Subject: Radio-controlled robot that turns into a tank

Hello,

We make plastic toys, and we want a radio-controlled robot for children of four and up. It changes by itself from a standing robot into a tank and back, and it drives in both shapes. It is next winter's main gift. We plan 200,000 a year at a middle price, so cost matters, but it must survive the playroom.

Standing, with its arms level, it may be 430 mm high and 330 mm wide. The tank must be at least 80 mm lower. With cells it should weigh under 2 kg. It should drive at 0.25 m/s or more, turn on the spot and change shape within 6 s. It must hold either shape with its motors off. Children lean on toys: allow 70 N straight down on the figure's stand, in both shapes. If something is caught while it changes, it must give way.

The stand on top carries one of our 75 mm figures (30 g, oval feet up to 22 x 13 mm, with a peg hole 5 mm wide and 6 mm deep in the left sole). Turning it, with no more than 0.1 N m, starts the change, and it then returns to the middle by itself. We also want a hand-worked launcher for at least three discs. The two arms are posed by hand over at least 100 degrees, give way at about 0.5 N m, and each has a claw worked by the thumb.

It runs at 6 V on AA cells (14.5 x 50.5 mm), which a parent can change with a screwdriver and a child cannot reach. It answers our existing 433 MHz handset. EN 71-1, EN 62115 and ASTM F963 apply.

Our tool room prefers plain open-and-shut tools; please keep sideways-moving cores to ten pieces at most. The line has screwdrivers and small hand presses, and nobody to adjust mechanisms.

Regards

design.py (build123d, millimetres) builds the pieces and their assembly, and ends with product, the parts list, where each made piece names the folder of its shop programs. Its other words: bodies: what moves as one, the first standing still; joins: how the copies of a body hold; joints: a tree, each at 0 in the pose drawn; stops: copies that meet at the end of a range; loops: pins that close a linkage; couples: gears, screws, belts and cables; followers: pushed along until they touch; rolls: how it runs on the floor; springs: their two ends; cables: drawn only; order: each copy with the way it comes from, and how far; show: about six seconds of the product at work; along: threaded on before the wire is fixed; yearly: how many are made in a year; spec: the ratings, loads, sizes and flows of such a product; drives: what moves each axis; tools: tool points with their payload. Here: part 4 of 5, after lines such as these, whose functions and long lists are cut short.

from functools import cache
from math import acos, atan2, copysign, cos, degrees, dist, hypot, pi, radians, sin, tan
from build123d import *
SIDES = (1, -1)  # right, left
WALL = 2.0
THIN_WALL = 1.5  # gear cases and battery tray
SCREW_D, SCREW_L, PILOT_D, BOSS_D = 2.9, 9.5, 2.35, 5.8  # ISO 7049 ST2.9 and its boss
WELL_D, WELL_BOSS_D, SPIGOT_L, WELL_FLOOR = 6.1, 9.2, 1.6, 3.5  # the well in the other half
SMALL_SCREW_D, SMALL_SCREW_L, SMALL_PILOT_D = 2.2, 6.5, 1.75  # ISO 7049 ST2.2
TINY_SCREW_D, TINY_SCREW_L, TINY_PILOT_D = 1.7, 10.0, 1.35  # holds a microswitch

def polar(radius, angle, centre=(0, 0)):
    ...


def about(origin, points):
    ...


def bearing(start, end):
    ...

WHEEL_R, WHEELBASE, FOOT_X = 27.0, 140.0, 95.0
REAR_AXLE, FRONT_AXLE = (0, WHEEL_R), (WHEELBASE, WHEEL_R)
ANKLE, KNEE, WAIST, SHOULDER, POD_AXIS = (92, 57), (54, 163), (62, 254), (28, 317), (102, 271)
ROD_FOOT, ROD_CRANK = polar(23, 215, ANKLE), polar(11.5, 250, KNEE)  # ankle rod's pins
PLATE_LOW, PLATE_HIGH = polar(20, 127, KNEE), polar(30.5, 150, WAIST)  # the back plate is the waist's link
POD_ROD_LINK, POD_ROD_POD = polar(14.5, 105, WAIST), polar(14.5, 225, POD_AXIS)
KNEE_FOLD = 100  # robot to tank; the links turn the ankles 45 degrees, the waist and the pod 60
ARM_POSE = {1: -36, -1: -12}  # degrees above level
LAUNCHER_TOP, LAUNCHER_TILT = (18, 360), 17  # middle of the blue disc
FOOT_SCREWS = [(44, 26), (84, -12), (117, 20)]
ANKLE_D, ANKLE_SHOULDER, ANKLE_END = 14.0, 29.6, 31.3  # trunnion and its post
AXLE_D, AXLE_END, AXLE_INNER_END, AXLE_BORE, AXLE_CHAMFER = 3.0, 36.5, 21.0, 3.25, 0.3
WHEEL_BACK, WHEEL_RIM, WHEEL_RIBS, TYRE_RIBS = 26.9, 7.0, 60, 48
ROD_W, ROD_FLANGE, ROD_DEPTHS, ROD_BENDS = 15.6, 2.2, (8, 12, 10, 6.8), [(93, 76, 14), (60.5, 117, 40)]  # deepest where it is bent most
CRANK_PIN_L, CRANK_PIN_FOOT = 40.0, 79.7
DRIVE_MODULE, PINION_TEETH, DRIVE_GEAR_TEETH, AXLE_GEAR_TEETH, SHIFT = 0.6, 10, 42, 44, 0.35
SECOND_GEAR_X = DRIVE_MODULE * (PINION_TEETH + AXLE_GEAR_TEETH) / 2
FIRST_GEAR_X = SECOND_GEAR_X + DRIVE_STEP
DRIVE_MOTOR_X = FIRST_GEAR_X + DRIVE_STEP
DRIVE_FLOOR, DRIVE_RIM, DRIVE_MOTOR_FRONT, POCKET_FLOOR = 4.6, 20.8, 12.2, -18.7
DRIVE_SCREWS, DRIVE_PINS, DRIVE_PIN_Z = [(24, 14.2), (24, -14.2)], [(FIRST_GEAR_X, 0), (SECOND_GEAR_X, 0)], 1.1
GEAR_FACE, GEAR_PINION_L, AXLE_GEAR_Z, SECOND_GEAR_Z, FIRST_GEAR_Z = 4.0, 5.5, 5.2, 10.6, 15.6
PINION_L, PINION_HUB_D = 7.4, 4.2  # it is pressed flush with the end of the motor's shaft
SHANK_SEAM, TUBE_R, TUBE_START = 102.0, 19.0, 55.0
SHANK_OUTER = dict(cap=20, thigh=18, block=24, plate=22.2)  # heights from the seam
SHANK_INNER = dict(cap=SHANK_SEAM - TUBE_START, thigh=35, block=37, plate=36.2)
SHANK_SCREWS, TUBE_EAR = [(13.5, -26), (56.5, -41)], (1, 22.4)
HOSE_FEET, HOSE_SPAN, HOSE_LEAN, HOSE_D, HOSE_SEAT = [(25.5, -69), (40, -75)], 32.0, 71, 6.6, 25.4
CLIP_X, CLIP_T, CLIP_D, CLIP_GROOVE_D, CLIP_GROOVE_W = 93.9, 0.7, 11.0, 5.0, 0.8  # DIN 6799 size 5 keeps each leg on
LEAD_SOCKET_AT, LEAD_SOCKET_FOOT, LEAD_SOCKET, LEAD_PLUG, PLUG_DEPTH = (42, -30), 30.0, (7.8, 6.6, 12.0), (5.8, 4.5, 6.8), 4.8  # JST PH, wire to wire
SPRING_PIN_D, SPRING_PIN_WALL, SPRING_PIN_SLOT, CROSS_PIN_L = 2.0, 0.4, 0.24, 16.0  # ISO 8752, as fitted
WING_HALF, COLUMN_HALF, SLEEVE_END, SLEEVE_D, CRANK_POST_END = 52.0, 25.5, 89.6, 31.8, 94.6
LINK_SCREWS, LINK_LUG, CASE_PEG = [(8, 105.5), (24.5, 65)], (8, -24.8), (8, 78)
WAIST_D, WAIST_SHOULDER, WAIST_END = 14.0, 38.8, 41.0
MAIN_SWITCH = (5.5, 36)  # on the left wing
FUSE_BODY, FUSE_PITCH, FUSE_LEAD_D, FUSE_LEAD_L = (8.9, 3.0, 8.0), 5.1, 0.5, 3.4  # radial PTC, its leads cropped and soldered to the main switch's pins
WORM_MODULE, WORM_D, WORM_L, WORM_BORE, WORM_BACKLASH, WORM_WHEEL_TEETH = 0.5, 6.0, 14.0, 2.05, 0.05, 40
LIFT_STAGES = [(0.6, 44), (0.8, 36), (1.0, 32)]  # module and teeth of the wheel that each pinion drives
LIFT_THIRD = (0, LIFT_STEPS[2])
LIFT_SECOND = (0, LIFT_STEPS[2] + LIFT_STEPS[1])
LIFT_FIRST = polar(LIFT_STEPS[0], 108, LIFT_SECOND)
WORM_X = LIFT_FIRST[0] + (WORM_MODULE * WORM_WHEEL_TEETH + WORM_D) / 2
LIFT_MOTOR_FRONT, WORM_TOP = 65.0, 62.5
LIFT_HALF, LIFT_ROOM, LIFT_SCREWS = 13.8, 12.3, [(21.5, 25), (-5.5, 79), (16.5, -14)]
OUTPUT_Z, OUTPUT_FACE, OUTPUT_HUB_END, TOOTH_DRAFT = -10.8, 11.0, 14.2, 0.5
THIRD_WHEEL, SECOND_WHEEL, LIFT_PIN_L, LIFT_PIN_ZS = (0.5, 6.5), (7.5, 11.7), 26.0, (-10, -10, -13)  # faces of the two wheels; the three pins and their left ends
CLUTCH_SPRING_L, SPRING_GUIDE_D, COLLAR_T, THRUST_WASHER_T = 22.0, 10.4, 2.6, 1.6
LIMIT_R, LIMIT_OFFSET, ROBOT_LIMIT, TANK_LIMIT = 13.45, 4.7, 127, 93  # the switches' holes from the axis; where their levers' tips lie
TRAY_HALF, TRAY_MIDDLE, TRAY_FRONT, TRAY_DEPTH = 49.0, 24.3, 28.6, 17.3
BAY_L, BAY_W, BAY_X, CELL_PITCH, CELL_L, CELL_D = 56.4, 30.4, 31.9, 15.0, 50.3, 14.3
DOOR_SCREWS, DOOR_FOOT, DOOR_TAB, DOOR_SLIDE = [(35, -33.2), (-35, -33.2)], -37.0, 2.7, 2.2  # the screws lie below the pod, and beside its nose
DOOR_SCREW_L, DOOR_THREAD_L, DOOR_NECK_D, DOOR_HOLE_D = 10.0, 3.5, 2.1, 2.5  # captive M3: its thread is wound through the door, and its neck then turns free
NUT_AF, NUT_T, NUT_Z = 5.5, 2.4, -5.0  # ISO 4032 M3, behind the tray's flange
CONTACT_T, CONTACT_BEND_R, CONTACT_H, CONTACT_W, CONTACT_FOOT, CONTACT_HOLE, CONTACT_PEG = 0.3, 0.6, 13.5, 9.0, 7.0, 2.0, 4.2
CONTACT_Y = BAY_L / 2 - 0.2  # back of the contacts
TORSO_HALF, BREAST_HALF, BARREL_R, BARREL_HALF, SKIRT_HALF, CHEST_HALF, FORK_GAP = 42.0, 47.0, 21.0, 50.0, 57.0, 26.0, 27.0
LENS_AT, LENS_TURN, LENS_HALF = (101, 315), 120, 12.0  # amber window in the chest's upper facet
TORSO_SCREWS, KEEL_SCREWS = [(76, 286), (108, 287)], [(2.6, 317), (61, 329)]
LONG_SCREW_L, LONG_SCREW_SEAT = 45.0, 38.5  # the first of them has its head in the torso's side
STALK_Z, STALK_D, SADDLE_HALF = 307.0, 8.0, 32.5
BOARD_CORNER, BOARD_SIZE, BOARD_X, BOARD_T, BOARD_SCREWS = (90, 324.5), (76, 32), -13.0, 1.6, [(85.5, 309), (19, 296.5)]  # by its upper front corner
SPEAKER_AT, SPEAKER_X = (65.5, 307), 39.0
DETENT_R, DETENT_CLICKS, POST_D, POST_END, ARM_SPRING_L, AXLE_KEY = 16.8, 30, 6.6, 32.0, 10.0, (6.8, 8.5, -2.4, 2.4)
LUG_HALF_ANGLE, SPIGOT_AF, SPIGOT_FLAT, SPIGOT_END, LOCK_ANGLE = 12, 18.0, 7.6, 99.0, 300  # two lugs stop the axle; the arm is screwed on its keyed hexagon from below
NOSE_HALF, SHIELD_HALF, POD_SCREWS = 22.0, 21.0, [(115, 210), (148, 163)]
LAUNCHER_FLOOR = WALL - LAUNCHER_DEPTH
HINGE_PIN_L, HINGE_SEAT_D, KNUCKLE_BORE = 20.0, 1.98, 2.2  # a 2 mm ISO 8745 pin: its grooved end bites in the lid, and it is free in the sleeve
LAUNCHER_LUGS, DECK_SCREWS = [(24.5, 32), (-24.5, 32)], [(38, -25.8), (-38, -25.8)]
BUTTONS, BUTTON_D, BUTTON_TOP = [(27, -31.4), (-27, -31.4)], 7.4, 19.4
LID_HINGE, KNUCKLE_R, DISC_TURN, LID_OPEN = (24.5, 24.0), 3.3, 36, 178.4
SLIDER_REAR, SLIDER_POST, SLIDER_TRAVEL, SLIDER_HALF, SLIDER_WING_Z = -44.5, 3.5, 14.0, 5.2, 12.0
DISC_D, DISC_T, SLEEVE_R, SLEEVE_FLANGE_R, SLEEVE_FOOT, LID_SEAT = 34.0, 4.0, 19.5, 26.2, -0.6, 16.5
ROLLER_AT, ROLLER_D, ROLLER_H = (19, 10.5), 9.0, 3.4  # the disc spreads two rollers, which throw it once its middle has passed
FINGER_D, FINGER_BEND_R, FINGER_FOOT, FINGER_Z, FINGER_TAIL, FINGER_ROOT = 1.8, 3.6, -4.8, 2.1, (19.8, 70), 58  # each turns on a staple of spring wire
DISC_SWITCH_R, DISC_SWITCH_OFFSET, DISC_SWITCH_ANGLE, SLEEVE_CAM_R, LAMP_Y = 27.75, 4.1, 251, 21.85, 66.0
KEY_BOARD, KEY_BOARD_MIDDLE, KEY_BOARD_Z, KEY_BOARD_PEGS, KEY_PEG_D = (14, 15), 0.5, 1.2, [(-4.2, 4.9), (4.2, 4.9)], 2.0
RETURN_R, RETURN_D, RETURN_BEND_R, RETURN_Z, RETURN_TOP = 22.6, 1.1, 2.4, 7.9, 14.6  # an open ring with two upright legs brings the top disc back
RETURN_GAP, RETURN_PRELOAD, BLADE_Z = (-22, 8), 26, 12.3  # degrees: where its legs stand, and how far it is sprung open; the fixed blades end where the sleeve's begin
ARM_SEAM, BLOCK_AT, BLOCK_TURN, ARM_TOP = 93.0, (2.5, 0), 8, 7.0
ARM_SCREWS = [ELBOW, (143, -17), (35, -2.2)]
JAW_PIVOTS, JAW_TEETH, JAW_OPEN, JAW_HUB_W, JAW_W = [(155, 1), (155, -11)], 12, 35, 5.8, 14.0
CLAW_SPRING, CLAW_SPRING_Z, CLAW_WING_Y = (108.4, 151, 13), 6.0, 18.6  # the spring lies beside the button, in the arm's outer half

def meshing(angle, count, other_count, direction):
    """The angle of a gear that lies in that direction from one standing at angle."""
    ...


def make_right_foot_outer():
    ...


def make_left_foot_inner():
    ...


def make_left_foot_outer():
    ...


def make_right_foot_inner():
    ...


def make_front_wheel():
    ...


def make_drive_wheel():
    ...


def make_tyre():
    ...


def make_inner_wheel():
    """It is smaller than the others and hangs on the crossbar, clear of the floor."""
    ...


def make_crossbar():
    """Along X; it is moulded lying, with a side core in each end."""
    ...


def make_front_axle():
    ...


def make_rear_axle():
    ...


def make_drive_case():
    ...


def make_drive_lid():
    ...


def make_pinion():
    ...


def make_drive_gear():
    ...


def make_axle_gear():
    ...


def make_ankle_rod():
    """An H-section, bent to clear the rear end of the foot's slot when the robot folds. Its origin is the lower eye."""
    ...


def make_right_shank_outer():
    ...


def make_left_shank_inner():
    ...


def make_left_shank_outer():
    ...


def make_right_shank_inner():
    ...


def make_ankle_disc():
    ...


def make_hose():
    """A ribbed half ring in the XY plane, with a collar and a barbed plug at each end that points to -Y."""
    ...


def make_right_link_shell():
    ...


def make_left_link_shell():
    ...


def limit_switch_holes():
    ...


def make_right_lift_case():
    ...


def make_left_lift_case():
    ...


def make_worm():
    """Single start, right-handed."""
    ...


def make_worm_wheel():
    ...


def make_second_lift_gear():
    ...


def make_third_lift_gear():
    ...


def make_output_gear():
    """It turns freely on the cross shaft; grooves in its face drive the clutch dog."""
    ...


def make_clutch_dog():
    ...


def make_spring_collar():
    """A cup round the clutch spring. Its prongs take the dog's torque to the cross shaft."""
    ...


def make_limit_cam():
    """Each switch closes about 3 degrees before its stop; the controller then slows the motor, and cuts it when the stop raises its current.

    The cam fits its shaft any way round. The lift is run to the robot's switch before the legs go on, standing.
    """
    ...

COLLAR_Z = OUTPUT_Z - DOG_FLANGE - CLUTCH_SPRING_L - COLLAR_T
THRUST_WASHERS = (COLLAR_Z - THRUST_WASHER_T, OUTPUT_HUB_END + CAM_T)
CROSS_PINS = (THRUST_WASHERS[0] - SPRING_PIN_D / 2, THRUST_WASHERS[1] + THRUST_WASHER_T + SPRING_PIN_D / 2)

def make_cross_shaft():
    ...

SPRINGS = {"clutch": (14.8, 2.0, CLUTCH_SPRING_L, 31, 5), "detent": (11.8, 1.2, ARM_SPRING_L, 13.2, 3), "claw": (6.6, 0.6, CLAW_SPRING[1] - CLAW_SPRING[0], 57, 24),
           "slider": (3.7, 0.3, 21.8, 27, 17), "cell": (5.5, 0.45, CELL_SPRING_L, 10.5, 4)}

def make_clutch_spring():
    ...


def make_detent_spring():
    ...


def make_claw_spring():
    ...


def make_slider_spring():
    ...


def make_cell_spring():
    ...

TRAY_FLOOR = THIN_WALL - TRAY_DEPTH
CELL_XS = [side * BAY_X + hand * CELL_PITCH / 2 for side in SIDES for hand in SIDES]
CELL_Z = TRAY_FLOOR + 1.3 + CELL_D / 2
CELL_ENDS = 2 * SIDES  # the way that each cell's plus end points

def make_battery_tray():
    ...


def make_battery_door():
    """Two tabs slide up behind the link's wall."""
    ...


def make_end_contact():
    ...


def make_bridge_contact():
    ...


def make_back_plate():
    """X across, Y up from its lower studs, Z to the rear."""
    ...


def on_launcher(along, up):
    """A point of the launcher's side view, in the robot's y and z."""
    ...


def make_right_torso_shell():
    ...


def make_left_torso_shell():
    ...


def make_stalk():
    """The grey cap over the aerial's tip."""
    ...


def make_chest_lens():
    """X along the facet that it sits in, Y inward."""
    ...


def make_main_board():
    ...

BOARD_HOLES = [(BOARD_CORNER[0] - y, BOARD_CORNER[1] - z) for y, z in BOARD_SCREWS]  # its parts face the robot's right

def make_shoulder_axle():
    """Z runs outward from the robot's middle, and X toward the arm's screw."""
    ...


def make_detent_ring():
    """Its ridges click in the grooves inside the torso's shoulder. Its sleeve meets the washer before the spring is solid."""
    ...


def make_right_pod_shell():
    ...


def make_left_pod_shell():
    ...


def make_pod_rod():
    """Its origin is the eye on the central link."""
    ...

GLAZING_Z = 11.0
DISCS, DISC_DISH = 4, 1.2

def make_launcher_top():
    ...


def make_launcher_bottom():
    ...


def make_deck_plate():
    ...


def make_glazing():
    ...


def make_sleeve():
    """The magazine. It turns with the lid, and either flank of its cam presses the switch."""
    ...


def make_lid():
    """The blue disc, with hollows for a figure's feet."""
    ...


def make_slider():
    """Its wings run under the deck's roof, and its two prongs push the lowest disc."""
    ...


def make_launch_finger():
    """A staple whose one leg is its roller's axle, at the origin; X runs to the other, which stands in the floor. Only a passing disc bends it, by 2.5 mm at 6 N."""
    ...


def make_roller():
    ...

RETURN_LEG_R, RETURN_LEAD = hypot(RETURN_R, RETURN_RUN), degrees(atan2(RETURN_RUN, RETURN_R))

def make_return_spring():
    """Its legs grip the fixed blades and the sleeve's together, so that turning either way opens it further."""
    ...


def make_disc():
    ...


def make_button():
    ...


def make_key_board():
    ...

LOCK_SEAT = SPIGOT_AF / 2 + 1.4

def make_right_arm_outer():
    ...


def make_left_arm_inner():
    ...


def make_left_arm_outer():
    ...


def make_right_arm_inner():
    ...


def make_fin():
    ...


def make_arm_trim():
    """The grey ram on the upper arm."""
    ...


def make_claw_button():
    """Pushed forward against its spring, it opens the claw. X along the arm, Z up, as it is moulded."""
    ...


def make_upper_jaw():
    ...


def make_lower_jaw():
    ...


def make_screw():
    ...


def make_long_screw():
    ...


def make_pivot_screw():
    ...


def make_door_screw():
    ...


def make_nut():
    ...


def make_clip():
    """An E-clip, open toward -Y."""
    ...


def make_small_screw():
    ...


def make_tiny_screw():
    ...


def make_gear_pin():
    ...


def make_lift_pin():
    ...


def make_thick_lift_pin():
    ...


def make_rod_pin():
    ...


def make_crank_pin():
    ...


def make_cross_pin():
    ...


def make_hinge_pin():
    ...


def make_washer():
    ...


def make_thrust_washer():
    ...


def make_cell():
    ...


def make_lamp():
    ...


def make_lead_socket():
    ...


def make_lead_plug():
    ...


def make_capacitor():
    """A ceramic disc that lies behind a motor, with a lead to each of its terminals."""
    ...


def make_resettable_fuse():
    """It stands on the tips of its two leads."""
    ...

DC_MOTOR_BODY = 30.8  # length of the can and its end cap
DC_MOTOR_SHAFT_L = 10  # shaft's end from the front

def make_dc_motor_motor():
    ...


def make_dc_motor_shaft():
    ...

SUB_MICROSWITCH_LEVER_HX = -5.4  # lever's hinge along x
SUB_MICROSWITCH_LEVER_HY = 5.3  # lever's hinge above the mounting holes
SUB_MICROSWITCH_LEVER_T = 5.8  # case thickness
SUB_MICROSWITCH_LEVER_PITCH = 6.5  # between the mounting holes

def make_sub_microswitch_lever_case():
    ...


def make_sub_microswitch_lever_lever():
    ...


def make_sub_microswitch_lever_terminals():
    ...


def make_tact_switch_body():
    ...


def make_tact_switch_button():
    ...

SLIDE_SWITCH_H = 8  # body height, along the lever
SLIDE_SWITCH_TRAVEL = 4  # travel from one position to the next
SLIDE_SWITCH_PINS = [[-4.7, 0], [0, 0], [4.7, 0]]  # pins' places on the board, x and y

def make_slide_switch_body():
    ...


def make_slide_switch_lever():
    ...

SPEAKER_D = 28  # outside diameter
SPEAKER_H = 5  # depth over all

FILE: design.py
SPEAKER_RIM = 2  # width of the gasket on the rim
SPEAKER_RIM_H = 0.6  # gasket thickness
SPEAKER_TRAY = 2.6  # basket depth, rim to floor
SPEAKER_FLOOR = 22  # diameter of the basket's floor
SPEAKER_CUP = 13.5  # magnet cup diameter
SPEAKER_VENT = 2.2  # vents in the floor


def make_speaker_basket():
    a, b, g = SPEAKER_D / 2 - SPEAKER_RIM - 0.8, SPEAKER_FLOOR / 2, -SPEAKER_RIM_H
    with BuildPart() as basket:
        with BuildSketch(Plane.XZ):  # 0.5 mm sheet, pressed to a tray with a flat rim
            with BuildLine():
                Polyline((0, -SPEAKER_TRAY), (b, -SPEAKER_TRAY), (a, g), (SPEAKER_D / 2, g), (SPEAKER_D / 2, g - 0.5), (a + 0.5, g - 0.5), (b + 0.4, -SPEAKER_TRAY - 0.5), (0, -SPEAKER_TRAY - 0.5), close=True)
            make_face()
        revolve(axis=Axis.Z)
        with PolarLocations((SPEAKER_CUP + SPEAKER_FLOOR) / 4, 6):
            Cylinder(SPEAKER_VENT / 2, 100, mode=Mode.SUBTRACT)
        with Locations((0, 0, -SPEAKER_H)):
            Cylinder(SPEAKER_CUP / 2, SPEAKER_H - SPEAKER_TRAY, align=(Align.CENTER, Align.CENTER, Align.MIN))  # the magnet in its cup
        fillet(basket.edges().group_by(Axis.Z)[0], 0.5)
    return basket.part

def make_speaker_cone():
    a, g, c = SPEAKER_D / 2 - SPEAKER_RIM, -SPEAKER_RIM_H, SPEAKER_CUP * 0.36
    roll, low = 0.07 * SPEAKER_D, -SPEAKER_TRAY + 0.6
    with BuildPart() as cone:
        with BuildSketch(Plane.XZ):  # rim, roll, cone and dome: one curve drawn twice, 0.25 mm apart
            with BuildLine():
                for up in (0, 0.25):
                    Line((a - 0.02, g + up), (a - 0.8, g + up))
                    ThreePointArc((a - 0.8, g + up), (a - 0.8 - roll / 2, g + up + 0.1 * roll), (a - 0.8 - roll, g + up))
                    Line((a - 0.8 - roll, g + up), (c, low + up))
                    ThreePointArc((c, low + up), (c / 2, low + up + 0.19 * c), (0, low + up + 0.25 * c))
                Line((a - 0.02, g), (a - 0.02, g + 0.25))
                Line((0, low + 0.25 * c), (0, low + 0.25 * c + 0.25))
            make_face()
        revolve(axis=Axis.Z)
    return cone.part


def make_speaker_gasket():
    with BuildPart() as gasket:
        Cylinder(SPEAKER_D / 2, SPEAKER_RIM_H, align=(Align.CENTER, Align.CENTER, Align.MAX))
        Cylinder(SPEAKER_D / 2 - SPEAKER_RIM, SPEAKER_RIM_H, align=(Align.CENTER, Align.CENTER, Align.MAX), mode=Mode.SUBTRACT)
    return gasket.part


def make_speaker_terminals():
    wide = (SPEAKER_FLOOR - SPEAKER_CUP) / 2 - 0.6
    with BuildPart() as terminals:
        with Locations((0, -(SPEAKER_FLOOR + SPEAKER_CUP) / 4, -SPEAKER_TRAY - 0.5)):
            Box(SPEAKER_CUP * 0.38, wide, 0.6, align=(Align.CENTER, Align.CENTER, Align.MAX))
        with Locations((-SPEAKER_CUP * 0.1, -(SPEAKER_FLOOR + SPEAKER_CUP) / 4, -SPEAKER_TRAY - 1.1), (SPEAKER_CUP * 0.1, -(SPEAKER_FLOOR + SPEAKER_CUP) / 4, -SPEAKER_TRAY - 1.1)):
            Cylinder(min(wide, SPEAKER_CUP * 0.2) * 0.4, 0.2, align=(Align.CENTER, Align.CENTER, Align.MAX))  # solder
    return terminals.part


# ================================================================ places
def facing(hand, x, at, turn=0):
    """Upright at (x, y, z) with Z toward the robot's right (hand 1) or left (-1), turned about the robot's x."""
    return Plane((x, *at), x_dir=(0, hand, 0), z_dir=(hand, 0, 0)).location * Rot(0, 0, hand * turn)


def beside(x, at, turn=0):
    """A side view, with its seam at x."""
    return facing(1, x, at, turn)


def screws(frame, spots, z, way):
    """Screws whose heads bear at z and face that way along the frame's Z."""
    return [frame * Pos(x, y, z) * Rot(0 if way > 0 else 180, 0, 0) for x, y in spots]


def xyz(frame, *point):
    return [round(v, 3) for v in (frame * Pos(*point)).position]


def way_of(frame, *vector):
    return [round(b - a, 4) for a, b in zip(frame.position, (frame * Pos(*vector)).position)]


FEET = {side: beside(side * FOOT_X, REAR_AXLE) for side in SIDES}
GEARBOXES = {side: facing(side, side * FOOT_X, REAR_AXLE, 90 - 90 * side) for side in SIDES}
SHANKS = {side: beside(side * SHANK_SEAM, KNEE) for side in SIDES}
ARMS = {side: beside(side * ARM_SEAM, SHOULDER, ARM_POSE[side]) for side in SIDES}
LINK, BODY, POD = beside(0, KNEE), beside(0, WAIST), beside(0, POD_AXIS)
LAUNCHER = Pos(0, *on_launcher(0, 0)) * Rot(LAUNCHER_TILT, 0, 0)
TRAY = Plane((0, KNEE[0] + TRAY_FRONT, KNEE[1] + TRAY_MIDDLE), x_dir=(-1, 0, 0), z_dir=(0, 1, 0)).location
AXLES = {side: facing(side, 0, SHOULDER, ARM_POSE[side] + LOCK_ANGLE + 90 - 90 * side) for side in SIDES}
BOARD = beside(BOARD_X, BOARD_CORNER, 180)
LEAD_SOCKETS = {side: facing(side, side * (SHANK_SEAM - LEAD_SOCKET_FOOT), (KNEE[0] + LEAD_SOCKET_AT[0], KNEE[1] + LEAD_SOCKET_AT[1])) for side in SIDES}
FINGERS = {side: LAUNCHER * Pos(side * ROLLER_AT[0], ROLLER_AT[1]) * Rot(0, 0, 90 + side * (bearing(ROLLER_AT, FINGER_TAIL) - 90)) for side in SIDES}
SPEAKER = facing(-1, -SPEAKER_X, SPEAKER_AT)
SLIDE_SWITCH = LINK * Pos(*MAIN_SWITCH, WALL + SLIDE_SWITCH_H - WING_HALF) * Rot(180, 0, 90)
FUSE = SLIDE_SWITCH * Pos(SLIDE_SWITCH_PINS[2][0] / 2, 0.2 + FUSE_LEAD_D / 2, -1) * Rot(180, 0, 0)
LIFT_MOTOR = LINK * Plane((WORM_X, LIFT_MOTOR_FRONT, 0), x_dir=(0, 0, 1), z_dir=(0, -1, 0)).location
MOTORS = [GEARBOXES[side] * Pos(DRIVE_MOTOR_X, 0, DRIVE_MOTOR_FRONT) * Rot(0, 0, 90) for side in SIDES] + [LIFT_MOTOR]
SWITCHES = [LINK * Pos(*polar(LIMIT_R, ROBOT_LIMIT), LIFT_HALF + SUB_MICROSWITCH_LEVER_T) * Rot(0, 0, ROBOT_LIMIT + 90) * Rot(0, 180, 0) * Pos(-LIMIT_OFFSET, 0),
            LINK * Pos(*polar(LIMIT_R, TANK_LIMIT), LIFT_HALF) * Rot(0, 0, TANK_LIMIT + 90) * Pos(-LIMIT_OFFSET, 0),
            LAUNCHER * Pos(*polar(DISC_SWITCH_R, DISC_SWITCH_ANGLE)) * Rot(0, 0, DISC_SWITCH_ANGLE + 90) * Pos(-DISC_SWITCH_OFFSET, 0)]
LEVER_HINGE, LEVER_TRAVEL = (SUB_MICROSWITCH_LEVER_HX, SUB_MICROSWITCH_LEVER_HY), 10.5
PRESSED = (8.5, 0, 0)  # degrees; the cam holds the first lever in
KEYS = [LAUNCHER * Pos(x, y, KEY_BOARD_Z + BOARD_T) for x, y in BUTTONS]
ROD_X = FOOT_X + 0.4 + ROD_W / 2
ROUND_FEET = [(side, hand) for side in SIDES for hand in (side, -side)]  # right outer, right inner, left outer, left inner

# each gear is turned so that its teeth lie in the gaps of the next
SECOND_GEAR_TURN = meshing(0, AXLE_GEAR_TEETH, PINION_TEETH, 0)
FIRST_GEAR_TURN = meshing(SECOND_GEAR_TURN, DRIVE_GEAR_TEETH, PINION_TEETH, 0)
PINION_TURN = meshing(FIRST_GEAR_TURN, DRIVE_GEAR_TEETH, PINION_TEETH, 0)
THIRD_LIFT_TURN = meshing(0, LIFT_STAGES[2][1], PINION_TEETH, bearing((0, 0), LIFT_THIRD))
SECOND_LIFT_TURN = meshing(THIRD_LIFT_TURN, LIFT_STAGES[1][1], PINION_TEETH, bearing(LIFT_THIRD, LIFT_SECOND))
WORM_WHEEL_TURN = meshing(SECOND_LIFT_TURN, LIFT_STAGES[0][1], PINION_TEETH, bearing(LIFT_SECOND, LIFT_FIRST))
WORM_TURN = 90 - 360 * (WORM_TOP - LIFT_FIRST[1]) / (pi * WORM_MODULE) + WORM_WHEEL_TURN * WORM_WHEEL_TEETH


def hose_place(side, foot):
    y, z = polar(HOSE_SPAN / 2, HOSE_LEAN, foot)
    along = Vector(0, *polar(1, HOSE_LEAN))
    return Plane((side * (SHANK_SEAM + HOSE_SEAT), KNEE[0] + y, KNEE[1] + z), x_dir=along, z_dir=along.cross(Vector(side, 0, 0))).location


SCREW_PLACES = {
    **{f"{name} foot": screws(FEET[side], FOOT_SCREWS, -side * WELL_FLOOR, -side) for side, name in zip(SIDES, ("right", "left"))},
    **{f"{name} shank": screws(SHANKS[side], SHANK_SCREWS, side * WELL_FLOOR, side) + screws(SHANKS[side], [TUBE_EAR], side * WALL, side) for side, name in zip(SIDES, ("right", "left"))},
    "link": screws(LINK, LINK_SCREWS, -WELL_FLOOR, -1) + screws(LINK, [LINK_LUG], -WALL, -1),
    "torso": screws(BODY, about(WAIST, TORSO_SCREWS[1:] + KEEL_SCREWS), WELL_FLOOR, 1),
    "board": screws(BOARD, BOARD_HOLES, BOARD_T, 1),
    "launcher": screws(LAUNCHER, LAUNCHER_LUGS + DECK_SCREWS, -WALL, -1),
    "pod": screws(POD, about(POD_AXIS, POD_SCREWS), -WELL_FLOOR, -1),
    **{f"{name} arm": screws(ARMS[side], ARM_SCREWS, -side * WELL_FLOOR, -side) for side, name in zip(SIDES, ("right", "left"))},
    **{f"{name} shoulder": screws(AXLES[side], [(0, 0)], POST_END - 1, -1) for side, name in zip(SIDES, ("right", "left"))},
}
PIVOT_SCREW_PLACES = {
    "waist": [facing(side, side * WAIST_END, WAIST) for side in SIDES],
    **{f"{name} ankle": [facing(hand, side * FOOT_X + hand * ANKLE_END, ANKLE) for hand in (side, -side)] for side, name in zip(SIDES, ("right", "left"))},
}
SMALL_SCREW_PLACES = {
    **{f"{name} gearbox": screws(GEARBOXES[side], DRIVE_SCREWS, DRIVE_FLOOR - THIN_WALL, -1) for side, name in zip(SIDES, ("right", "left"))},
    "lift": screws(LINK, LIFT_SCREWS, -1.6, -1),
    **{f"{name} arm lock": [AXLES[side] * Pos(LOCK_SEAT, 0, ARM_SEAM) * Rot(0, 90, 0)] for side, name in zip(SIDES, ("right", "left"))},
}
TINY_SCREW_PLACES = {
    "end switches": screws(LINK, [screwed for screwed, _ in limit_switch_holes()], LIFT_HALF + SUB_MICROSWITCH_LEVER_T, 1),
    "disc switch": screws(SWITCHES[2], [(SUB_MICROSWITCH_LEVER_PITCH / 2, 0)], SUB_MICROSWITCH_LEVER_T, 1),
}

if __name__ == "__main__":
    front_wheel, drive_wheel, inner_wheel, tyre = make_front_wheel(), make_drive_wheel(), make_inner_wheel(), make_tyre()
    front_axle, rear_axle, drive_case, drive_lid = make_front_axle(), make_rear_axle(), make_drive_case(), make_drive_lid()
    pinion, drive_gear, axle_gear, ankle_rod, ankle_disc, hose = make_pinion(), make_drive_gear(), make_axle_gear(), make_ankle_rod(), make_ankle_disc(), make_hose()
    end_contact, bridge_contact, cell, detent_ring, detent_spring = make_end_contact(), make_bridge_contact(), make_cell(), make_detent_ring(), make_detent_spring()
    launch_finger, disc, button, key_board = make_launch_finger(), make_disc(), make_button(), make_key_board()
    fin, arm_trim, claw_button, claw_spring, upper_jaw, lower_jaw = make_fin(), make_arm_trim(), make_claw_button(), make_claw_spring(), make_upper_jaw(), make_lower_jaw()
    screw, small_screw, washer, motor, motor_shaft = make_screw(), make_small_screw(), make_washer(), make_dc_motor_motor(), make_dc_motor_shaft()
    gear_pin, lift_pin, rod_pin, crank_pin, cross_pin = make_gear_pin(), make_lift_pin(), make_rod_pin(), make_crank_pin(), make_cross_pin()
    switch_case, switch_lever, switch_terminals = make_sub_microswitch_lever_case(), make_sub_microswitch_lever_lever(), make_sub_microswitch_lever_terminals()
    shoulder_axle, roller, cell_spring, capacitor, lead_socket, lead_plug = make_shoulder_axle(), make_roller(), make_cell_spring(), make_capacitor(), make_lead_socket(), make_lead_plug()
    pivot_screw, door_screw, nut, clip = make_pivot_screw(), make_door_screw(), make_nut(), make_clip()
    key_body, key_stem, tiny_screw, thrust_washer = make_tact_switch_body(), make_tact_switch_button(), make_tiny_screw(), make_thrust_washer()
    assembly = Compound(children=[
        FEET[1] * make_right_foot_outer(),  # Right foot outer-1
        FEET[1] * make_right_foot_inner(),  # Right foot inner-1
        FEET[-1] * make_left_foot_outer(),  # Left foot outer-1
        FEET[-1] * make_left_foot_inner(),  # Left foot inner-1
        *[facing(hand, side * FOOT_X + hand * WHEEL_BACK, FRONT_AXLE) * front_wheel for side, hand in ROUND_FEET],  # Front wheel
        *[facing(side, side * (FOOT_X + WHEEL_BACK), REAR_AXLE) * drive_wheel for side in SIDES],  # Drive wheel
        *[facing(side, side * (FOOT_X + WHEEL_BACK), REAR_AXLE) * tyre for side in SIDES],  # Tyre
        *[facing(-side, side * (FOOT_X - WHEEL_BACK), REAR_AXLE) * inner_wheel for side in SIDES],  # Inner wheel
        Pos(0, *REAR_AXLE) * make_crossbar(),  # Crossbar-1
        *[facing(side, side * (FOOT_X - AXLE_END), FRONT_AXLE) * front_axle for side in SIDES],  # Front axle
        *[GEARBOXES[side] * Pos(0, 0, -AXLE_INNER_END) * rear_axle for side in SIDES],  # Rear axle
        *[GEARBOXES[side] * drive_case for side in SIDES],  # Drive case
        *[GEARBOXES[side] * drive_lid for side in SIDES],  # Drive lid
        *[place * motor for place in MOTORS],  # Motor
        *[place * motor_shaft for place in MOTORS],  # Motor shaft
        *[place * Pos(0, 0, -DC_MOTOR_BODY - 2.8) * capacitor for place in MOTORS],  # Capacitor
        *[GEARBOXES[side] * Pos(DRIVE_MOTOR_X, 0, DRIVE_MOTOR_FRONT + DC_MOTOR_SHAFT_L - PINION_L) * Rot(0, 0, PINION_TURN) * pinion for side in SIDES],  # Pinion
        *[GEARBOXES[side] * Pos(x, 0, z) * Rot(0, 0, turn) * drive_gear for side in SIDES for x, z, turn in ((FIRST_GEAR_X, FIRST_GEAR_Z, FIRST_GEAR_TURN), (SECOND_GEAR_X, SECOND_GEAR_Z, SECOND_GEAR_TURN))],  # Drive gear
        *[GEARBOXES[side] * Pos(0, 0, AXLE_GEAR_Z) * axle_gear for side in SIDES],  # Axle gear
        *[GEARBOXES[side] * Pos(*at, DRIVE_PIN_Z) * gear_pin for side in SIDES for at in DRIVE_PINS],  # Gear pin
        *[beside(side * ROD_X, ROD_FOOT) * ankle_rod for side in SIDES],  # Ankle rod
        *[facing(side, side * (FOOT_X - 6), ROD_FOOT) * rod_pin for side in SIDES],  # Rod pin
        *[facing(side, side * CRANK_PIN_FOOT, ROD_CRANK) * crank_pin for side in SIDES],  # Crank pin
        SHANKS[1] * make_right_shank_outer(),  # Right shank outer-1
        SHANKS[1] * make_right_shank_inner(),  # Right shank inner-1
        SHANKS[-1] * make_left_shank_outer(),  # Left shank outer-1
        SHANKS[-1] * make_left_shank_inner(),  # Left shank inner-1
        *[facing(hand, side * SHANK_SEAM + hand * (SHANK_OUTER if hand == side else SHANK_INNER)["plate"], ANKLE) * ankle_disc for side, hand in ROUND_FEET],  # Ankle disc
        *[hose_place(side, foot) * hose for side in SIDES for foot in HOSE_FEET],  # Hose
        *[LEAD_SOCKETS[side] * lead_socket for side in SIDES],  # Lead socket
        *[LEAD_SOCKETS[side] * Pos(0, 0, LEAD_SOCKET[2] - PLUG_DEPTH) * lead_plug for side in SIDES],  # Lead plug
        *[facing(side, side * CLIP_X, KNEE, 180) * clip for side in SIDES],  # Clip
        LINK * make_cross_shaft(),  # Cross shaft-1
        *[LINK * Pos(0, -CROSS_PIN_L / 2, z) * Rot(90, 0, 0) * cross_pin for z in CROSS_PINS],  # Cross pin
        LINK * make_output_gear(),  # Output gear-1
        LINK * Pos(0, 0, OUTPUT_Z) * make_clutch_dog(),  # Clutch dog-1
        LINK * Pos(0, 0, COLLAR_Z + COLLAR_T) * make_clutch_spring(),  # Clutch spring-1
        LINK * Pos(0, 0, COLLAR_Z) * make_spring_collar(),  # Spring collar-1
        *[LINK * Pos(0, 0, z) * thrust_washer for z in THRUST_WASHERS],  # Thrust washer
        LINK * Pos(0, 0, OUTPUT_HUB_END) * make_limit_cam(),  # Limit cam-1
        LINK * make_right_link_shell(),  # Right link shell-1
        LINK * make_left_link_shell(),  # Left link shell-1
        LINK * make_right_lift_case(),  # Right lift case-1
        LINK * make_left_lift_case(),  # Left lift case-1
        LIFT_MOTOR * Pos(0, 0, LIFT_MOTOR_FRONT - WORM_TOP) * Rot(0, 0, WORM_TURN % 360) * make_worm(),  # Worm-1
        LINK * Pos(*LIFT_FIRST) * Rot(0, 0, WORM_WHEEL_TURN) * make_worm_wheel(),  # Worm wheel-1
        LINK * Pos(*LIFT_SECOND) * Rot(0, 0, SECOND_LIFT_TURN) * make_second_lift_gear(),  # Second lift gear-1
        LINK * Pos(*LIFT_THIRD) * Rot(0, 0, THIRD_LIFT_TURN) * make_third_lift_gear(),  # Third lift gear-1
        *[LINK * Pos(*at, z) * lift_pin for at, z in zip((LIFT_FIRST, LIFT_SECOND), LIFT_PIN_ZS)],  # Lift pin
        LINK * Pos(*LIFT_THIRD, LIFT_PIN_ZS[2]) * make_thick_lift_pin(),  # Thick lift pin-1
        *[place * switch_case for place in SWITCHES],  # Microswitch
        *[place * Pos(*LEVER_HINGE) * Rot(0, 0, -pressed) * Pos(*LEVER_HINGE).inverse() * switch_lever for place, pressed in zip(SWITCHES, PRESSED)],  # Microswitch lever
        *[place * switch_terminals for place in SWITCHES],  # Microswitch terminals
        SLIDE_SWITCH * make_slide_switch_body(),  # Main switch-1
        SLIDE_SWITCH * make_slide_switch_lever(),  # Main switch lever-1
        FUSE * make_resettable_fuse(),  # Resettable fuse-1
        TRAY * make_battery_tray(),  # Battery tray-1
        TRAY * make_battery_door(),  # Battery door-1
        *[TRAY * Pos(x, CONTACT_Y, TRAY_FLOOR) * Rot(0, 0, 180) * end_contact for x in CELL_XS],  # End contact
        *[TRAY * Pos(side * BAY_X, -CONTACT_Y, TRAY_FLOOR) * bridge_contact for side in SIDES],  # Bridge contact
        *[TRAY * Pos(x, -end * (CONTACT_Y - CONTACT_T), CELL_Z) * Rot(-90 * end, 0, 0) * cell_spring for x, end in zip(CELL_XS, CELL_ENDS)],  # Cell spring
        *[TRAY * Pos(x, end * (CONTACT_Y - CONTACT_T - CELL_L), CELL_Z) * Rot(-90 * end, 0, 0) * cell for x, end in zip(CELL_XS, CELL_ENDS)],  # Cell
        *[place * door_screw for place in screws(TRAY, DOOR_SCREWS, WALL, 1)],  # Door screw
        *[TRAY * Pos(x, y, NUT_Z - NUT_T) * nut for x, y in DOOR_SCREWS],  # Nut
        Pos(0, *PLATE_LOW) * Rot(90, 0, 0) * make_back_plate(),  # Back plate-1
        BODY * make_right_torso_shell(),  # Right torso shell-1
        BODY * make_left_torso_shell(),  # Left torso shell-1
        Pos(0, -2.55, STALK_Z) * Rot(90, 0, 0) * make_stalk(),  # Stalk-1
        beside(0, LENS_AT, LENS_TURN) * make_chest_lens(),  # Chest lens-1
        BOARD * make_main_board(),  # Main board-1
        SPEAKER * make_speaker_basket(),  # Speaker basket-1
        SPEAKER * make_speaker_cone(),  # Speaker cone-1
        SPEAKER * make_speaker_gasket(),  # Speaker gasket-1
        SPEAKER * make_speaker_terminals(),  # Speaker terminals-1
        POD * make_right_pod_shell(),  # Right pod shell-1
        POD * make_left_pod_shell(),  # Left pod shell-1
        beside(CHEST_HALF + 0.4, POD_ROD_LINK) * make_pod_rod(),  # Pod rod-1
        LAUNCHER * make_launcher_top(),  # Launcher top-1
        LAUNCHER * make_launcher_bottom(),  # Launcher bottom-1
        LAUNCHER * make_deck_plate(),  # Deck plate-1
        LAUNCHER * make_glazing(),  # Glazing-1
        LAUNCHER * Pos(0, LAMP_Y, GLAZING_Z - 1) * make_lamp(),  # Lamp-1
        LAUNCHER * make_sleeve(),  # Sleeve-1
        LAUNCHER * make_lid(),  # Lid-1
        LAUNCHER * make_return_spring(),  # Return spring-1
        LAUNCHER * Pos(-HINGE_PIN_L / 2, *LID_HINGE) * Rot(0, 90, 0) * make_hinge_pin(),  # Hinge pin-1
        LAUNCHER * make_slider(),  # Slider-1
        LAUNCHER * Pos(0, SLIDER_REAR + SLIDER_POST, LAUNCHER_FLOOR + 1.9) * Rot(-90, 0, 0) * make_slider_spring(),  # Slider spring-1
        *[FINGERS[side] * launch_finger for side in SIDES],  # Launch finger
        *[FINGERS[side] * Pos(0, 0, LAUNCHER_FLOOR + 0.05) * roller for side in SIDES],  # Roller
        *[LAUNCHER * Pos(0, 0, LAUNCHER_FLOOR + k * DISC_T) * disc for k in range(DISCS)],  # Disc
        *[LAUNCHER * Pos(*at) * button for at in BUTTONS],  # Button
        *[place * Pos(0, 0, -BOARD_T) * key_board for place in KEYS],  # Key board
        *[place * key_body for place in KEYS],  # Key switch
        *[place * key_stem for place in KEYS],  # Key switch stem
        ARMS[1] * make_right_arm_outer(),  # Right arm outer-1
        ARMS[1] * make_right_arm_inner(),  # Right arm inner-1
        ARMS[-1] * make_left_arm_outer(),  # Left arm outer-1
        ARMS[-1] * make_left_arm_inner(),  # Left arm inner-1
        *[AXLES[side] * shoulder_axle for side in SIDES],  # Shoulder axle
        *[AXLES[side] * Pos(0, 0, BARREL_HALF - WALL) * detent_ring for side in SIDES],  # Detent ring
        *[AXLES[side] * Pos(0, 0, POST_END) * detent_spring for side in SIDES],  # Detent spring
        *[AXLES[side] * Pos(0, 0, POST_END - 1) * washer for side in SIDES],  # Washer
        *[ARMS[side] * Pos(*BLOCK_AT) * Rot(0, 0, BLOCK_TURN) * fin for side in SIDES],  # Fin
        *[ARMS[side] * arm_trim for side in SIDES],  # Arm trim
        *[ARMS[side] * Rot(-90, 0, 0) * claw_button for side in SIDES],  # Claw button
        *[ARMS[side] * Pos(CLAW_SPRING[0], CLAW_SPRING[2], side * CLAW_SPRING_Z) * Rot(0, 90, 0) * claw_spring for side in SIDES],  # Claw spring
        *[ARMS[side] * Pos(*JAW_PIVOTS[0]) * upper_jaw for side in SIDES],  # Upper jaw
        *[ARMS[side] * Pos(*JAW_PIVOTS[1]) * Rot(180, 0, 0) * lower_jaw for side in SIDES],  # Lower jaw
        *[place * screw for places in SCREW_PLACES.values() for place in places],  # Screw
        beside(LONG_SCREW_SEAT, TORSO_SCREWS[0]) * make_long_screw(),  # Long screw-1
        *[place * pivot_screw for places in PIVOT_SCREW_PLACES.values() for place in places],  # Pivot screw
        *[place * small_screw for places in SMALL_SCREW_PLACES.values() for place in places],  # Small screw
        *[place * tiny_screw for places in TINY_SCREW_PLACES.values() for place in places],  # Tiny screw
    ])

# ================================================================ product
BLACK, GLOSS, SLATE, GREY, BLUE, WHITE, NYLON = "#1d1d21 plastic", "#121215 plastic", "#4d5563 plastic", "#9b9ea6 plastic", "#1f74e0 plastic", "#efefe8 plastic", "#e6dfc4 plastic"
HANDS = dict(zip(SIDES, ("right", "left")))
NUMBER = dict(zip(SIDES, (1, 2)))  # of the copy on each side
SIDEWAYS, UP_LAUNCHER, ALONG_LAUNCHER = [1, 0, 0], way_of(LAUNCHER, 0, 0, 1), way_of(LAUNCHER, 0, 1, 0)
MOTOR_SPEED = 8000 * 360 / 60  # degrees a second, at 8000 rpm under load
DRIVE_RATIO = DRIVE_GEAR_TEETH ** 2 * AXLE_GEAR_TEETH / PINION_TEETH ** 3
LIFT_RATIO = WORM_WHEEL_TEETH * LIFT_STAGES[0][1] * LIFT_STAGES[1][1] * LIFT_STAGES[2][1] / PINION_TEETH ** 3
MOTOR, MICROSWITCH = "small brushed DC motor 280, 6 V, 9500 rpm", "subminiature microswitch with lever, 13 x 6, 3 A, PCB"
KEY_SWITCH, POWER_SWITCH, LOUDSPEAKER = "tactile switch 6 x 6 x 5, surface mount, 1.6 N", "slide switch SPDT, 12.7 x 6.9, 4 mm travel, lever 4", "small loudspeaker 28 x 5, 8 ohm, 0.5 W"


def made(material, finish, *names, **more):
    return {name: {"folder": name.lower().replace(" ", "_"), "material": material, "finish": finish, **more} for name in names}


def unit(name, material, finish, grams, **more):
    return {"bought": name, "material": material, "finish": finish, "grams": grams, **more}


def halves(part):
    return [f"{hand.title()} {part} {half}" for hand in HANDS.values() for half in ("outer", "inner")]


def copies(name, *numbers):
    return [f"{name}-{number}" for number in numbers]


def first(*names):
    return [f"{name}-1" for name in names]


def screws_of(*groups):
    names = []
    for piece, table in (("Screw", SCREW_PLACES), ("Pivot screw", PIVOT_SCREW_PLACES), ("Small screw", SMALL_SCREW_PLACES), ("Tiny screw", TINY_SCREW_PLACES)):
        owners = [group for group, places in table.items() for _ in places]
        names += [f"{piece}-{k}" for k, group in enumerate(owners, 1) if group in groups]
    return names


def hinge(name, on, moves, at, axis=SIDEWAYS, **more):
    return {"name": name, "type": "hinge", "on": on, "moves": moves, "at": list(at), "axis": axis, **more}


def slide(name, on, moves, at, axis, travel, **more):
    return {"name": name, "type": "slide", "on": on, "moves": moves, "at": list(at), "axis": axis, "range": list(travel), **more}


def geared(follows, drive, ratio, *between):
    return {"follows": follows, "drive": drive, "ratio": round(ratio, 5), "between": list(between)}


def put(names, way=None, travel=None, **more):
    return {"put": names if isinstance(names, list) else [names], **({"from": list(way), "travel": travel} if way else {}), **more}


def group(name, *steps):
    return {"group": name, "steps": list(steps)}


PIECES = {
    **made("ABS", SLATE, *halves("foot")),
    **made("ABS", GLOSS, *halves("shank")),
    **made("ABS", BLACK, *halves("arm"), "Right link shell", "Left link shell", "Right torso shell", "Left torso shell", "Right pod shell", "Left pod shell", "Back plate",
           "Launcher top", "Launcher bottom", "Deck plate", "Battery tray", "Battery door"),
    **made("ABS", GREY, "Front wheel", "Drive wheel", "Inner wheel", "Crossbar", "Ankle disc", "Stalk", "Button", "Arm trim"),
    **made("ABS", BLUE, "Lid", "Sleeve", "Slider", "Claw button"),
    **made("ABS", WHITE, "Drive case", "Drive lid", "Right lift case", "Left lift case"),
    **made("acetal (POM)", WHITE, "Drive gear", "Worm wheel", "Third lift gear", "Clutch dog", "Limit cam", "Detent ring", "Roller"),
    **made("acetal (POM)", BLUE, "Upper jaw", "Lower jaw"),
    **made("acetal (POM)", BLACK, "Pod rod", "Shoulder axle"),
    **made("PA6", NYLON, "Pinion", "Axle gear", "Second lift gear"),
    **made("PA6-GF30", NYLON, "Output gear", "Spring collar"),
    **made("PA6-GF30", GLOSS, "Ankle rod"),
    **made("PP", "#f2c218 plastic", "Disc"),
    **made("PVC", BLUE, "Fin"),
    **made("TPE", BLUE, "Hose"),
    **made("TPE", "#8b8a84 rubber", "Tyre"),
    **made("PC", "#d9a410 clear plastic", "Glazing", "Chest lens"),
    **made("cold-heading steel C10C", "zinc steel", "Front axle", "Rear axle"),
    **made("free-cutting steel 11SMnPb30", "zinc steel", "Cross shaft"),
    **made("brass C360", "brass", "Worm"),
    **made("steel DC01", "nickel", "End contact", "Bridge contact"),
    **made("spring steel", "nickel", "Cell spring"),
    **made("spring steel", "steel", "Launch finger", "Return spring", flexible=True),
    **made("spring steel", "steel", "Clutch spring", "Detent spring", "Claw spring", "Slider spring"),
    **made("FR4", "green", "Main board", "Key board"),

    "Screw": {"bought": f"TAPPING {SCREW_D}x{SCREW_L}", "finish": "blackened steel"},
    "Long screw": {"bought": f"TAPPING {SCREW_D}x{LONG_SCREW_L:g}", "finish": "blackened steel"},
    "Small screw": {"bought": f"TAPPING {SMALL_SCREW_D}x{SMALL_SCREW_L}", "finish": "blackened steel"},
    "Tiny screw": {"bought": f"TAPPING {TINY_SCREW_D}x{TINY_SCREW_L:g}", "finish": "blackened steel"},
    "Pivot screw": unit(f"tapping screw with washer head DIN 968 ST{SCREW_D} x {SCREW_L}", "steel", "blackened steel", 0.7,
                        threads=[{"male": True, "d": SCREW_D, "pitch": -1.1, "from": [0, 0, 0], "to": [0, 0, -SCREW_L]}]),
    "Door screw": unit(f"captive pan head screw M3 x {DOOR_SCREW_L:g}, cross recess", "steel", "blackened steel", 0.7,
                       threads=[{"male": True, "d": 3, "pitch": 0.5, "from": [0, 0, DOOR_THREAD_L - DOOR_SCREW_L], "to": [0, 0, -DOOR_SCREW_L]}]),
    "Thrust washer": {"bought": "ISO7089 M8"}, "Nut": {"bought": "ISO4032 M3"}, "Clip": {"bought": f"DIN6799 {CLIP_GROOVE_D:g}"},
    "Gear pin": {"bought": "ISO2338 2x20"}, "Lift pin": {"bought": "ISO2338 2x26"}, "Thick lift pin": {"bought": "ISO2338 3x26"},
    "Rod pin": {"bought": "ISO2338 3x28"}, "Crank pin": {"bought": f"ISO2338 4x{CRANK_PIN_L:g}"},
    "Cross pin": unit("slotted spring pin ISO 8752 2 x 16, heavy duty, 2.82 kN", "spring steel", "oiled spring steel", 0.236, flexible=True),
    "Hinge pin": unit(f"grooved pin ISO 8745 2 x {HINGE_PIN_L:g}, half-length taper grooved", "steel", "zinc steel", 0.49),
    "Lead socket": unit("connector JST PH, 2-way wire-to-wire socket, 2 A", "pa6", "white plastic", 0.4), "Lead plug": unit("connector JST PHR-2, 2-way plug, 2 A", "pa6", "white plastic", 0.15),
    "Capacitor": unit("ceramic disc capacitor 100 nF, 50 V, 5 mm, tinned leads", "ceramic", "#c8872e paint", 0.15),
    "Resettable fuse": unit("resettable PTC fuse, radial, 1.35 A hold, 2.7 A trip, 16 V, tinned leads", "epoxy", "#d8b23a paint", 0.4),
    "Cell": {"bought": "CELL AA", "grams": 23}, "Lamp": {"bought": "LED 3"},
    "Washer": unit("large or penny washer ISO7093 M4, 12 x 1, zinc steel", "zinc steel", "zinc steel", 0.77),
    "Motor": unit(MOTOR, "steel", "zinc steel", 41.5), "Motor shaft": unit(MOTOR, "steel", "steel", 0.3),
    "Microswitch": unit(MICROSWITCH, "pbt", "black plastic", 0.45), "Microswitch lever": unit(MICROSWITCH, "stainless steel 301", "stainless steel", 0.1),
    "Microswitch terminals": unit(MICROSWITCH, "brass", "silver-plated", 0.066),
    "Key switch": unit(KEY_SWITCH, "pa6", "black plastic", 0.25), "Key switch stem": unit(KEY_SWITCH, "pom", "grey plastic", 0.034),
    "Main switch": unit(POWER_SWITCH, "zinc steel", "zinc steel", 1.54), "Main switch lever": unit(POWER_SWITCH, "pom", "black plastic", 0.3),
    "Speaker basket": unit(LOUDSPEAKER, "zinc steel", "zinc steel", 5.2), "Speaker cone": unit(LOUDSPEAKER, "paper or polyester film", "black", 0.16, flexible=True),
    "Speaker gasket": unit(LOUDSPEAKER, "grey board", "grey", 0.08), "Speaker terminals": unit(LOUDSPEAKER, "epoxy board with solder pads", "green", 0.03),
}
SPEAKER_PARTS = first("Speaker basket", "Speaker cone", "Speaker gasket", "Speaker terminals")

BODIES = {
    "feet": [*first(*halves("foot")), *screws_of("right ankle", "left ankle")],
    "shanks": [*first(*halves("shank"), "Cross shaft", "Output gear", "Clutch dog", "Clutch spring", "Spring collar", "Limit cam"),
               *[copy for name in ("Cross pin", "Thrust washer", "Clip", "Lead socket", "Lead plug") for copy in copies(name, 1, 2)], *copies("Ankle disc", 1, 2, 3, 4), *copies("Hose", 1, 2, 3, 4), *screws_of("right shank", "left shank")],
    "link": [*first("Right link shell", "Left link shell", "Right lift case", "Left lift case", "Thick lift pin", "Battery tray", "Battery door", "Main switch", "Resettable fuse"), "Motor-3", "Capacitor-3",
             *[copy for name in ("Lift pin", "Crank pin", "Microswitch", "Microswitch terminals", "Bridge contact", "Door screw", "Nut") for copy in copies(name, 1, 2)],
             *[copy for name in ("End contact", "Cell spring", "Cell") for copy in copies(name, 1, 2, 3, 4)], *screws_of("link", "waist", "lift", "end switches")],
    "torso": [*first("Right torso shell", "Left torso shell", "Stalk", "Chest lens", "Main board", "Launcher top", "Launcher bottom", "Deck plate", "Glazing", "Lamp", "Return spring", "Slider spring", "Long screw"),
              *SPEAKER_PARTS, "Microswitch-3", "Microswitch terminals-3", *copies("Disc", 2, 3, 4),
              *[copy for name in ("Launch finger", "Key board", "Key switch") for copy in copies(name, 1, 2)], *screws_of("torso", "board", "launcher", "disc switch")],
    "pod": [*first("Right pod shell", "Left pod shell"), *screws_of("pod")],
    "back plate": first("Back plate"), "pod rod": first("Pod rod"), "top disc": first("Sleeve"), "lid": first("Lid", "Hinge pin"), "slider": first("Slider"), "disc": first("Disc"),
    "worm": ["Worm-1", "Motor shaft-3"], "worm wheel": first("Worm wheel"), "second lift gear": first("Second lift gear"), "third lift gear": first("Third lift gear"),
    "robot switch": ["Microswitch lever-1"], "tank switch": ["Microswitch lever-2"], "disc switch": ["Microswitch lever-3"], "main switch": first("Main switch lever"),
}
JOINS = [
    ["Crossbar-1", "Right foot inner-1", "glue"], ["Crossbar-1", "Left foot inner-1", "glue"],  # solvent cement, as for the ankle discs
    ["Worm-1", "Motor shaft-3", "glue"],  # anaerobic retaining compound
    ["Hinge pin-1", "Lid-1", "press"],
    *[[pin, "Cross shaft-1", "press"] for pin in copies("Cross pin", 1, 2)],
    *[[strip, "Battery tray-1", "press"] for strip in copies("End contact", 1, 2, 3, 4) + copies("Bridge contact", 1, 2)],
    *[[nut, "Battery tray-1", "press"] for nut in copies("Nut", 1, 2)],
    *[[f"Cell spring-{k}", strip, "solder"] for k, strip in enumerate(("Bridge contact-1", "End contact-2", "Bridge contact-2", "End contact-4"), 1)],
    *[[f"Capacitor-{k}", f"Motor-{k}", "solder"] for k in (1, 2, 3)],
    *[[part, "Launcher bottom-1", "press"] for part in copies("Key board", 1, 2)],
    ["Resettable fuse-1", "Main switch-1", "solder"],
    ["Main switch-1", "Left link shell-1", "glue"], ["Speaker gasket-1", "Left torso shell-1", "glue"],
    ["Deck plate-1", "Launcher top-1", "weld"], ["Glazing-1", "Launcher top-1", "weld"], ["Lamp-1", "Glazing-1", "glue"],
]
JOINTS = [
    hinge("ankle", "feet", "shanks", (0, *ANKLE)),
    hinge("knee", "shanks", "link", (0, *KNEE), range=[-KNEE_FOLD, 0]),
    hinge("waist", "link", "torso", (0, *WAIST)),
    hinge("pod", "torso", "pod", (0, *POD_AXIS)),
    hinge("back plate", "shanks", "back plate", (0, *PLATE_LOW)),
    hinge("pod rod", "link", "pod rod", (CHEST_HALF + 3, *POD_ROD_LINK)),
    hinge("worm", "link", "worm", xyz(LIFT_MOTOR, 0, 0, 0), way_of(LIFT_MOTOR, 0, 0, 1)),
    *[hinge(name, "link", name, xyz(LINK, *at, 0)) for name, at in (("worm wheel", LIFT_FIRST), ("second lift gear", LIFT_SECOND), ("third lift gear", LIFT_THIRD))],
    hinge("top disc", "torso", "top disc", xyz(LAUNCHER, 0, 0, LID_SEAT), UP_LAUNCHER, range=[-DISC_TURN, DISC_TURN]),
    hinge("lid", "top disc", "lid", xyz(LAUNCHER, 0, *LID_HINGE), [-1, 0, 0], range=[0, LID_OPEN], holds_by="hand"),
    slide("slider", "torso", "slider", xyz(LAUNCHER, 0, SLIDER_REAR, 0), ALONG_LAUNCHER, (0, SLIDER_TRAVEL)),
    slide("disc", "torso", "disc", xyz(LAUNCHER, 0, 0, LAUNCHER_FLOOR + DISC_T / 2), ALONG_LAUNCHER, (0, 100), comes_out=True),
    *[hinge(name, on, name, xyz(place, *LEVER_HINGE, SUB_MICROSWITCH_LEVER_T / 2), way_of(place, 0, 0, -1), range=[-pressed, round(LEVER_TRAVEL - pressed, 2)])
      for name, on, place, pressed in zip(("robot switch", "tank switch", "disc switch"), ("link", "link", "torso"), SWITCHES, PRESSED)],
    slide("main switch", "link", "main switch", xyz(SLIDE_SWITCH, 0, 0, SLIDE_SWITCH_H), way_of(SLIDE_SWITCH, 1, 0, 0), (0, SLIDE_SWITCH_TRAVEL)),
]
LOOPS = [{"between": ["back plate", "torso"], "at": [0, *PLATE_HIGH], "axis": SIDEWAYS}, {"between": ["pod rod", "pod"], "at": [CHEST_HALF + 3, *POD_ROD_POD], "axis": SIDEWAYS}]
COUPLES = [
    geared("third lift gear", "knee", LIFT_STAGES[2][1] / PINION_TEETH, "Third lift gear-1", "Output gear-1"),
    geared("second lift gear", "third lift gear", -LIFT_STAGES[1][1] / PINION_TEETH, "Second lift gear-1", "Third lift gear-1"),
    geared("worm wheel", "second lift gear", -LIFT_STAGES[0][1] / PINION_TEETH, "Worm wheel-1", "Second lift gear-1"),
    geared("worm", "worm wheel", WORM_WHEEL_TEETH, "Worm-1", "Worm wheel-1"),
]
STOPS = [
    *[{"joint": "knee", "at": at, "between": ["Right link shell-1", "Right shank inner-1"]} for at in (0, -KNEE_FOLD)],
    *[{"joint": "top disc", "at": side * DISC_TURN, "between": ["Sleeve-1", "Launcher top-1"]} for side in SIDES],
    {"joint": "lid", "at": 0, "between": ["Lid-1", "Sleeve-1"]}, {"joint": "lid", "at": LID_OPEN, "between": ["Lid-1", "Glazing-1"]},
    *[{"joint": "slider", "at": at, "between": ["Slider-1", "Launcher top-1"]} for at in (0, SLIDER_TRAVEL)],
]
COIL_SPRINGS = [
    {"copy": "Slider spring-1", "from": ["slider", xyz(LAUNCHER, 0, SLIDER_REAR + SLIDER_POST, LAUNCHER_FLOOR + 1.9)],
     "to": ["torso", xyz(LAUNCHER, 0, SLIDER_REAR + SLIDER_POST + SPRINGS["slider"][2], LAUNCHER_FLOOR + 1.9)]},
    {"copy": "Return spring-1", "from": ["top disc", xyz(LAUNCHER, *polar(RETURN_LEG_R, RETURN_GAP[1]), RETURN_TOP)],
     "to": ["torso", xyz(LAUNCHER, *polar(RETURN_LEG_R, RETURN_GAP[0]), RETURN_TOP)], "window": True},
]
FOLLOWERS = [{"joint": name, "between": between, "toward": -1} for name, between in (
    ("robot switch", ["Microswitch lever-1", "Limit cam-1"]), ("tank switch", ["Microswitch lever-2", "Limit cam-1"]),
    ("disc switch", ["Microswitch lever-3", "Sleeve-1"]), ("disc", ["Disc-1", "Slider-1"]))]
DRIVES = [{"joint": "knee", "by": ["Motor-3", "Motor shaft-3"], "rated": 1.1, "peak": 2.1, "speed": round(MOTOR_SPEED / LIFT_RATIO), "brake": True}]
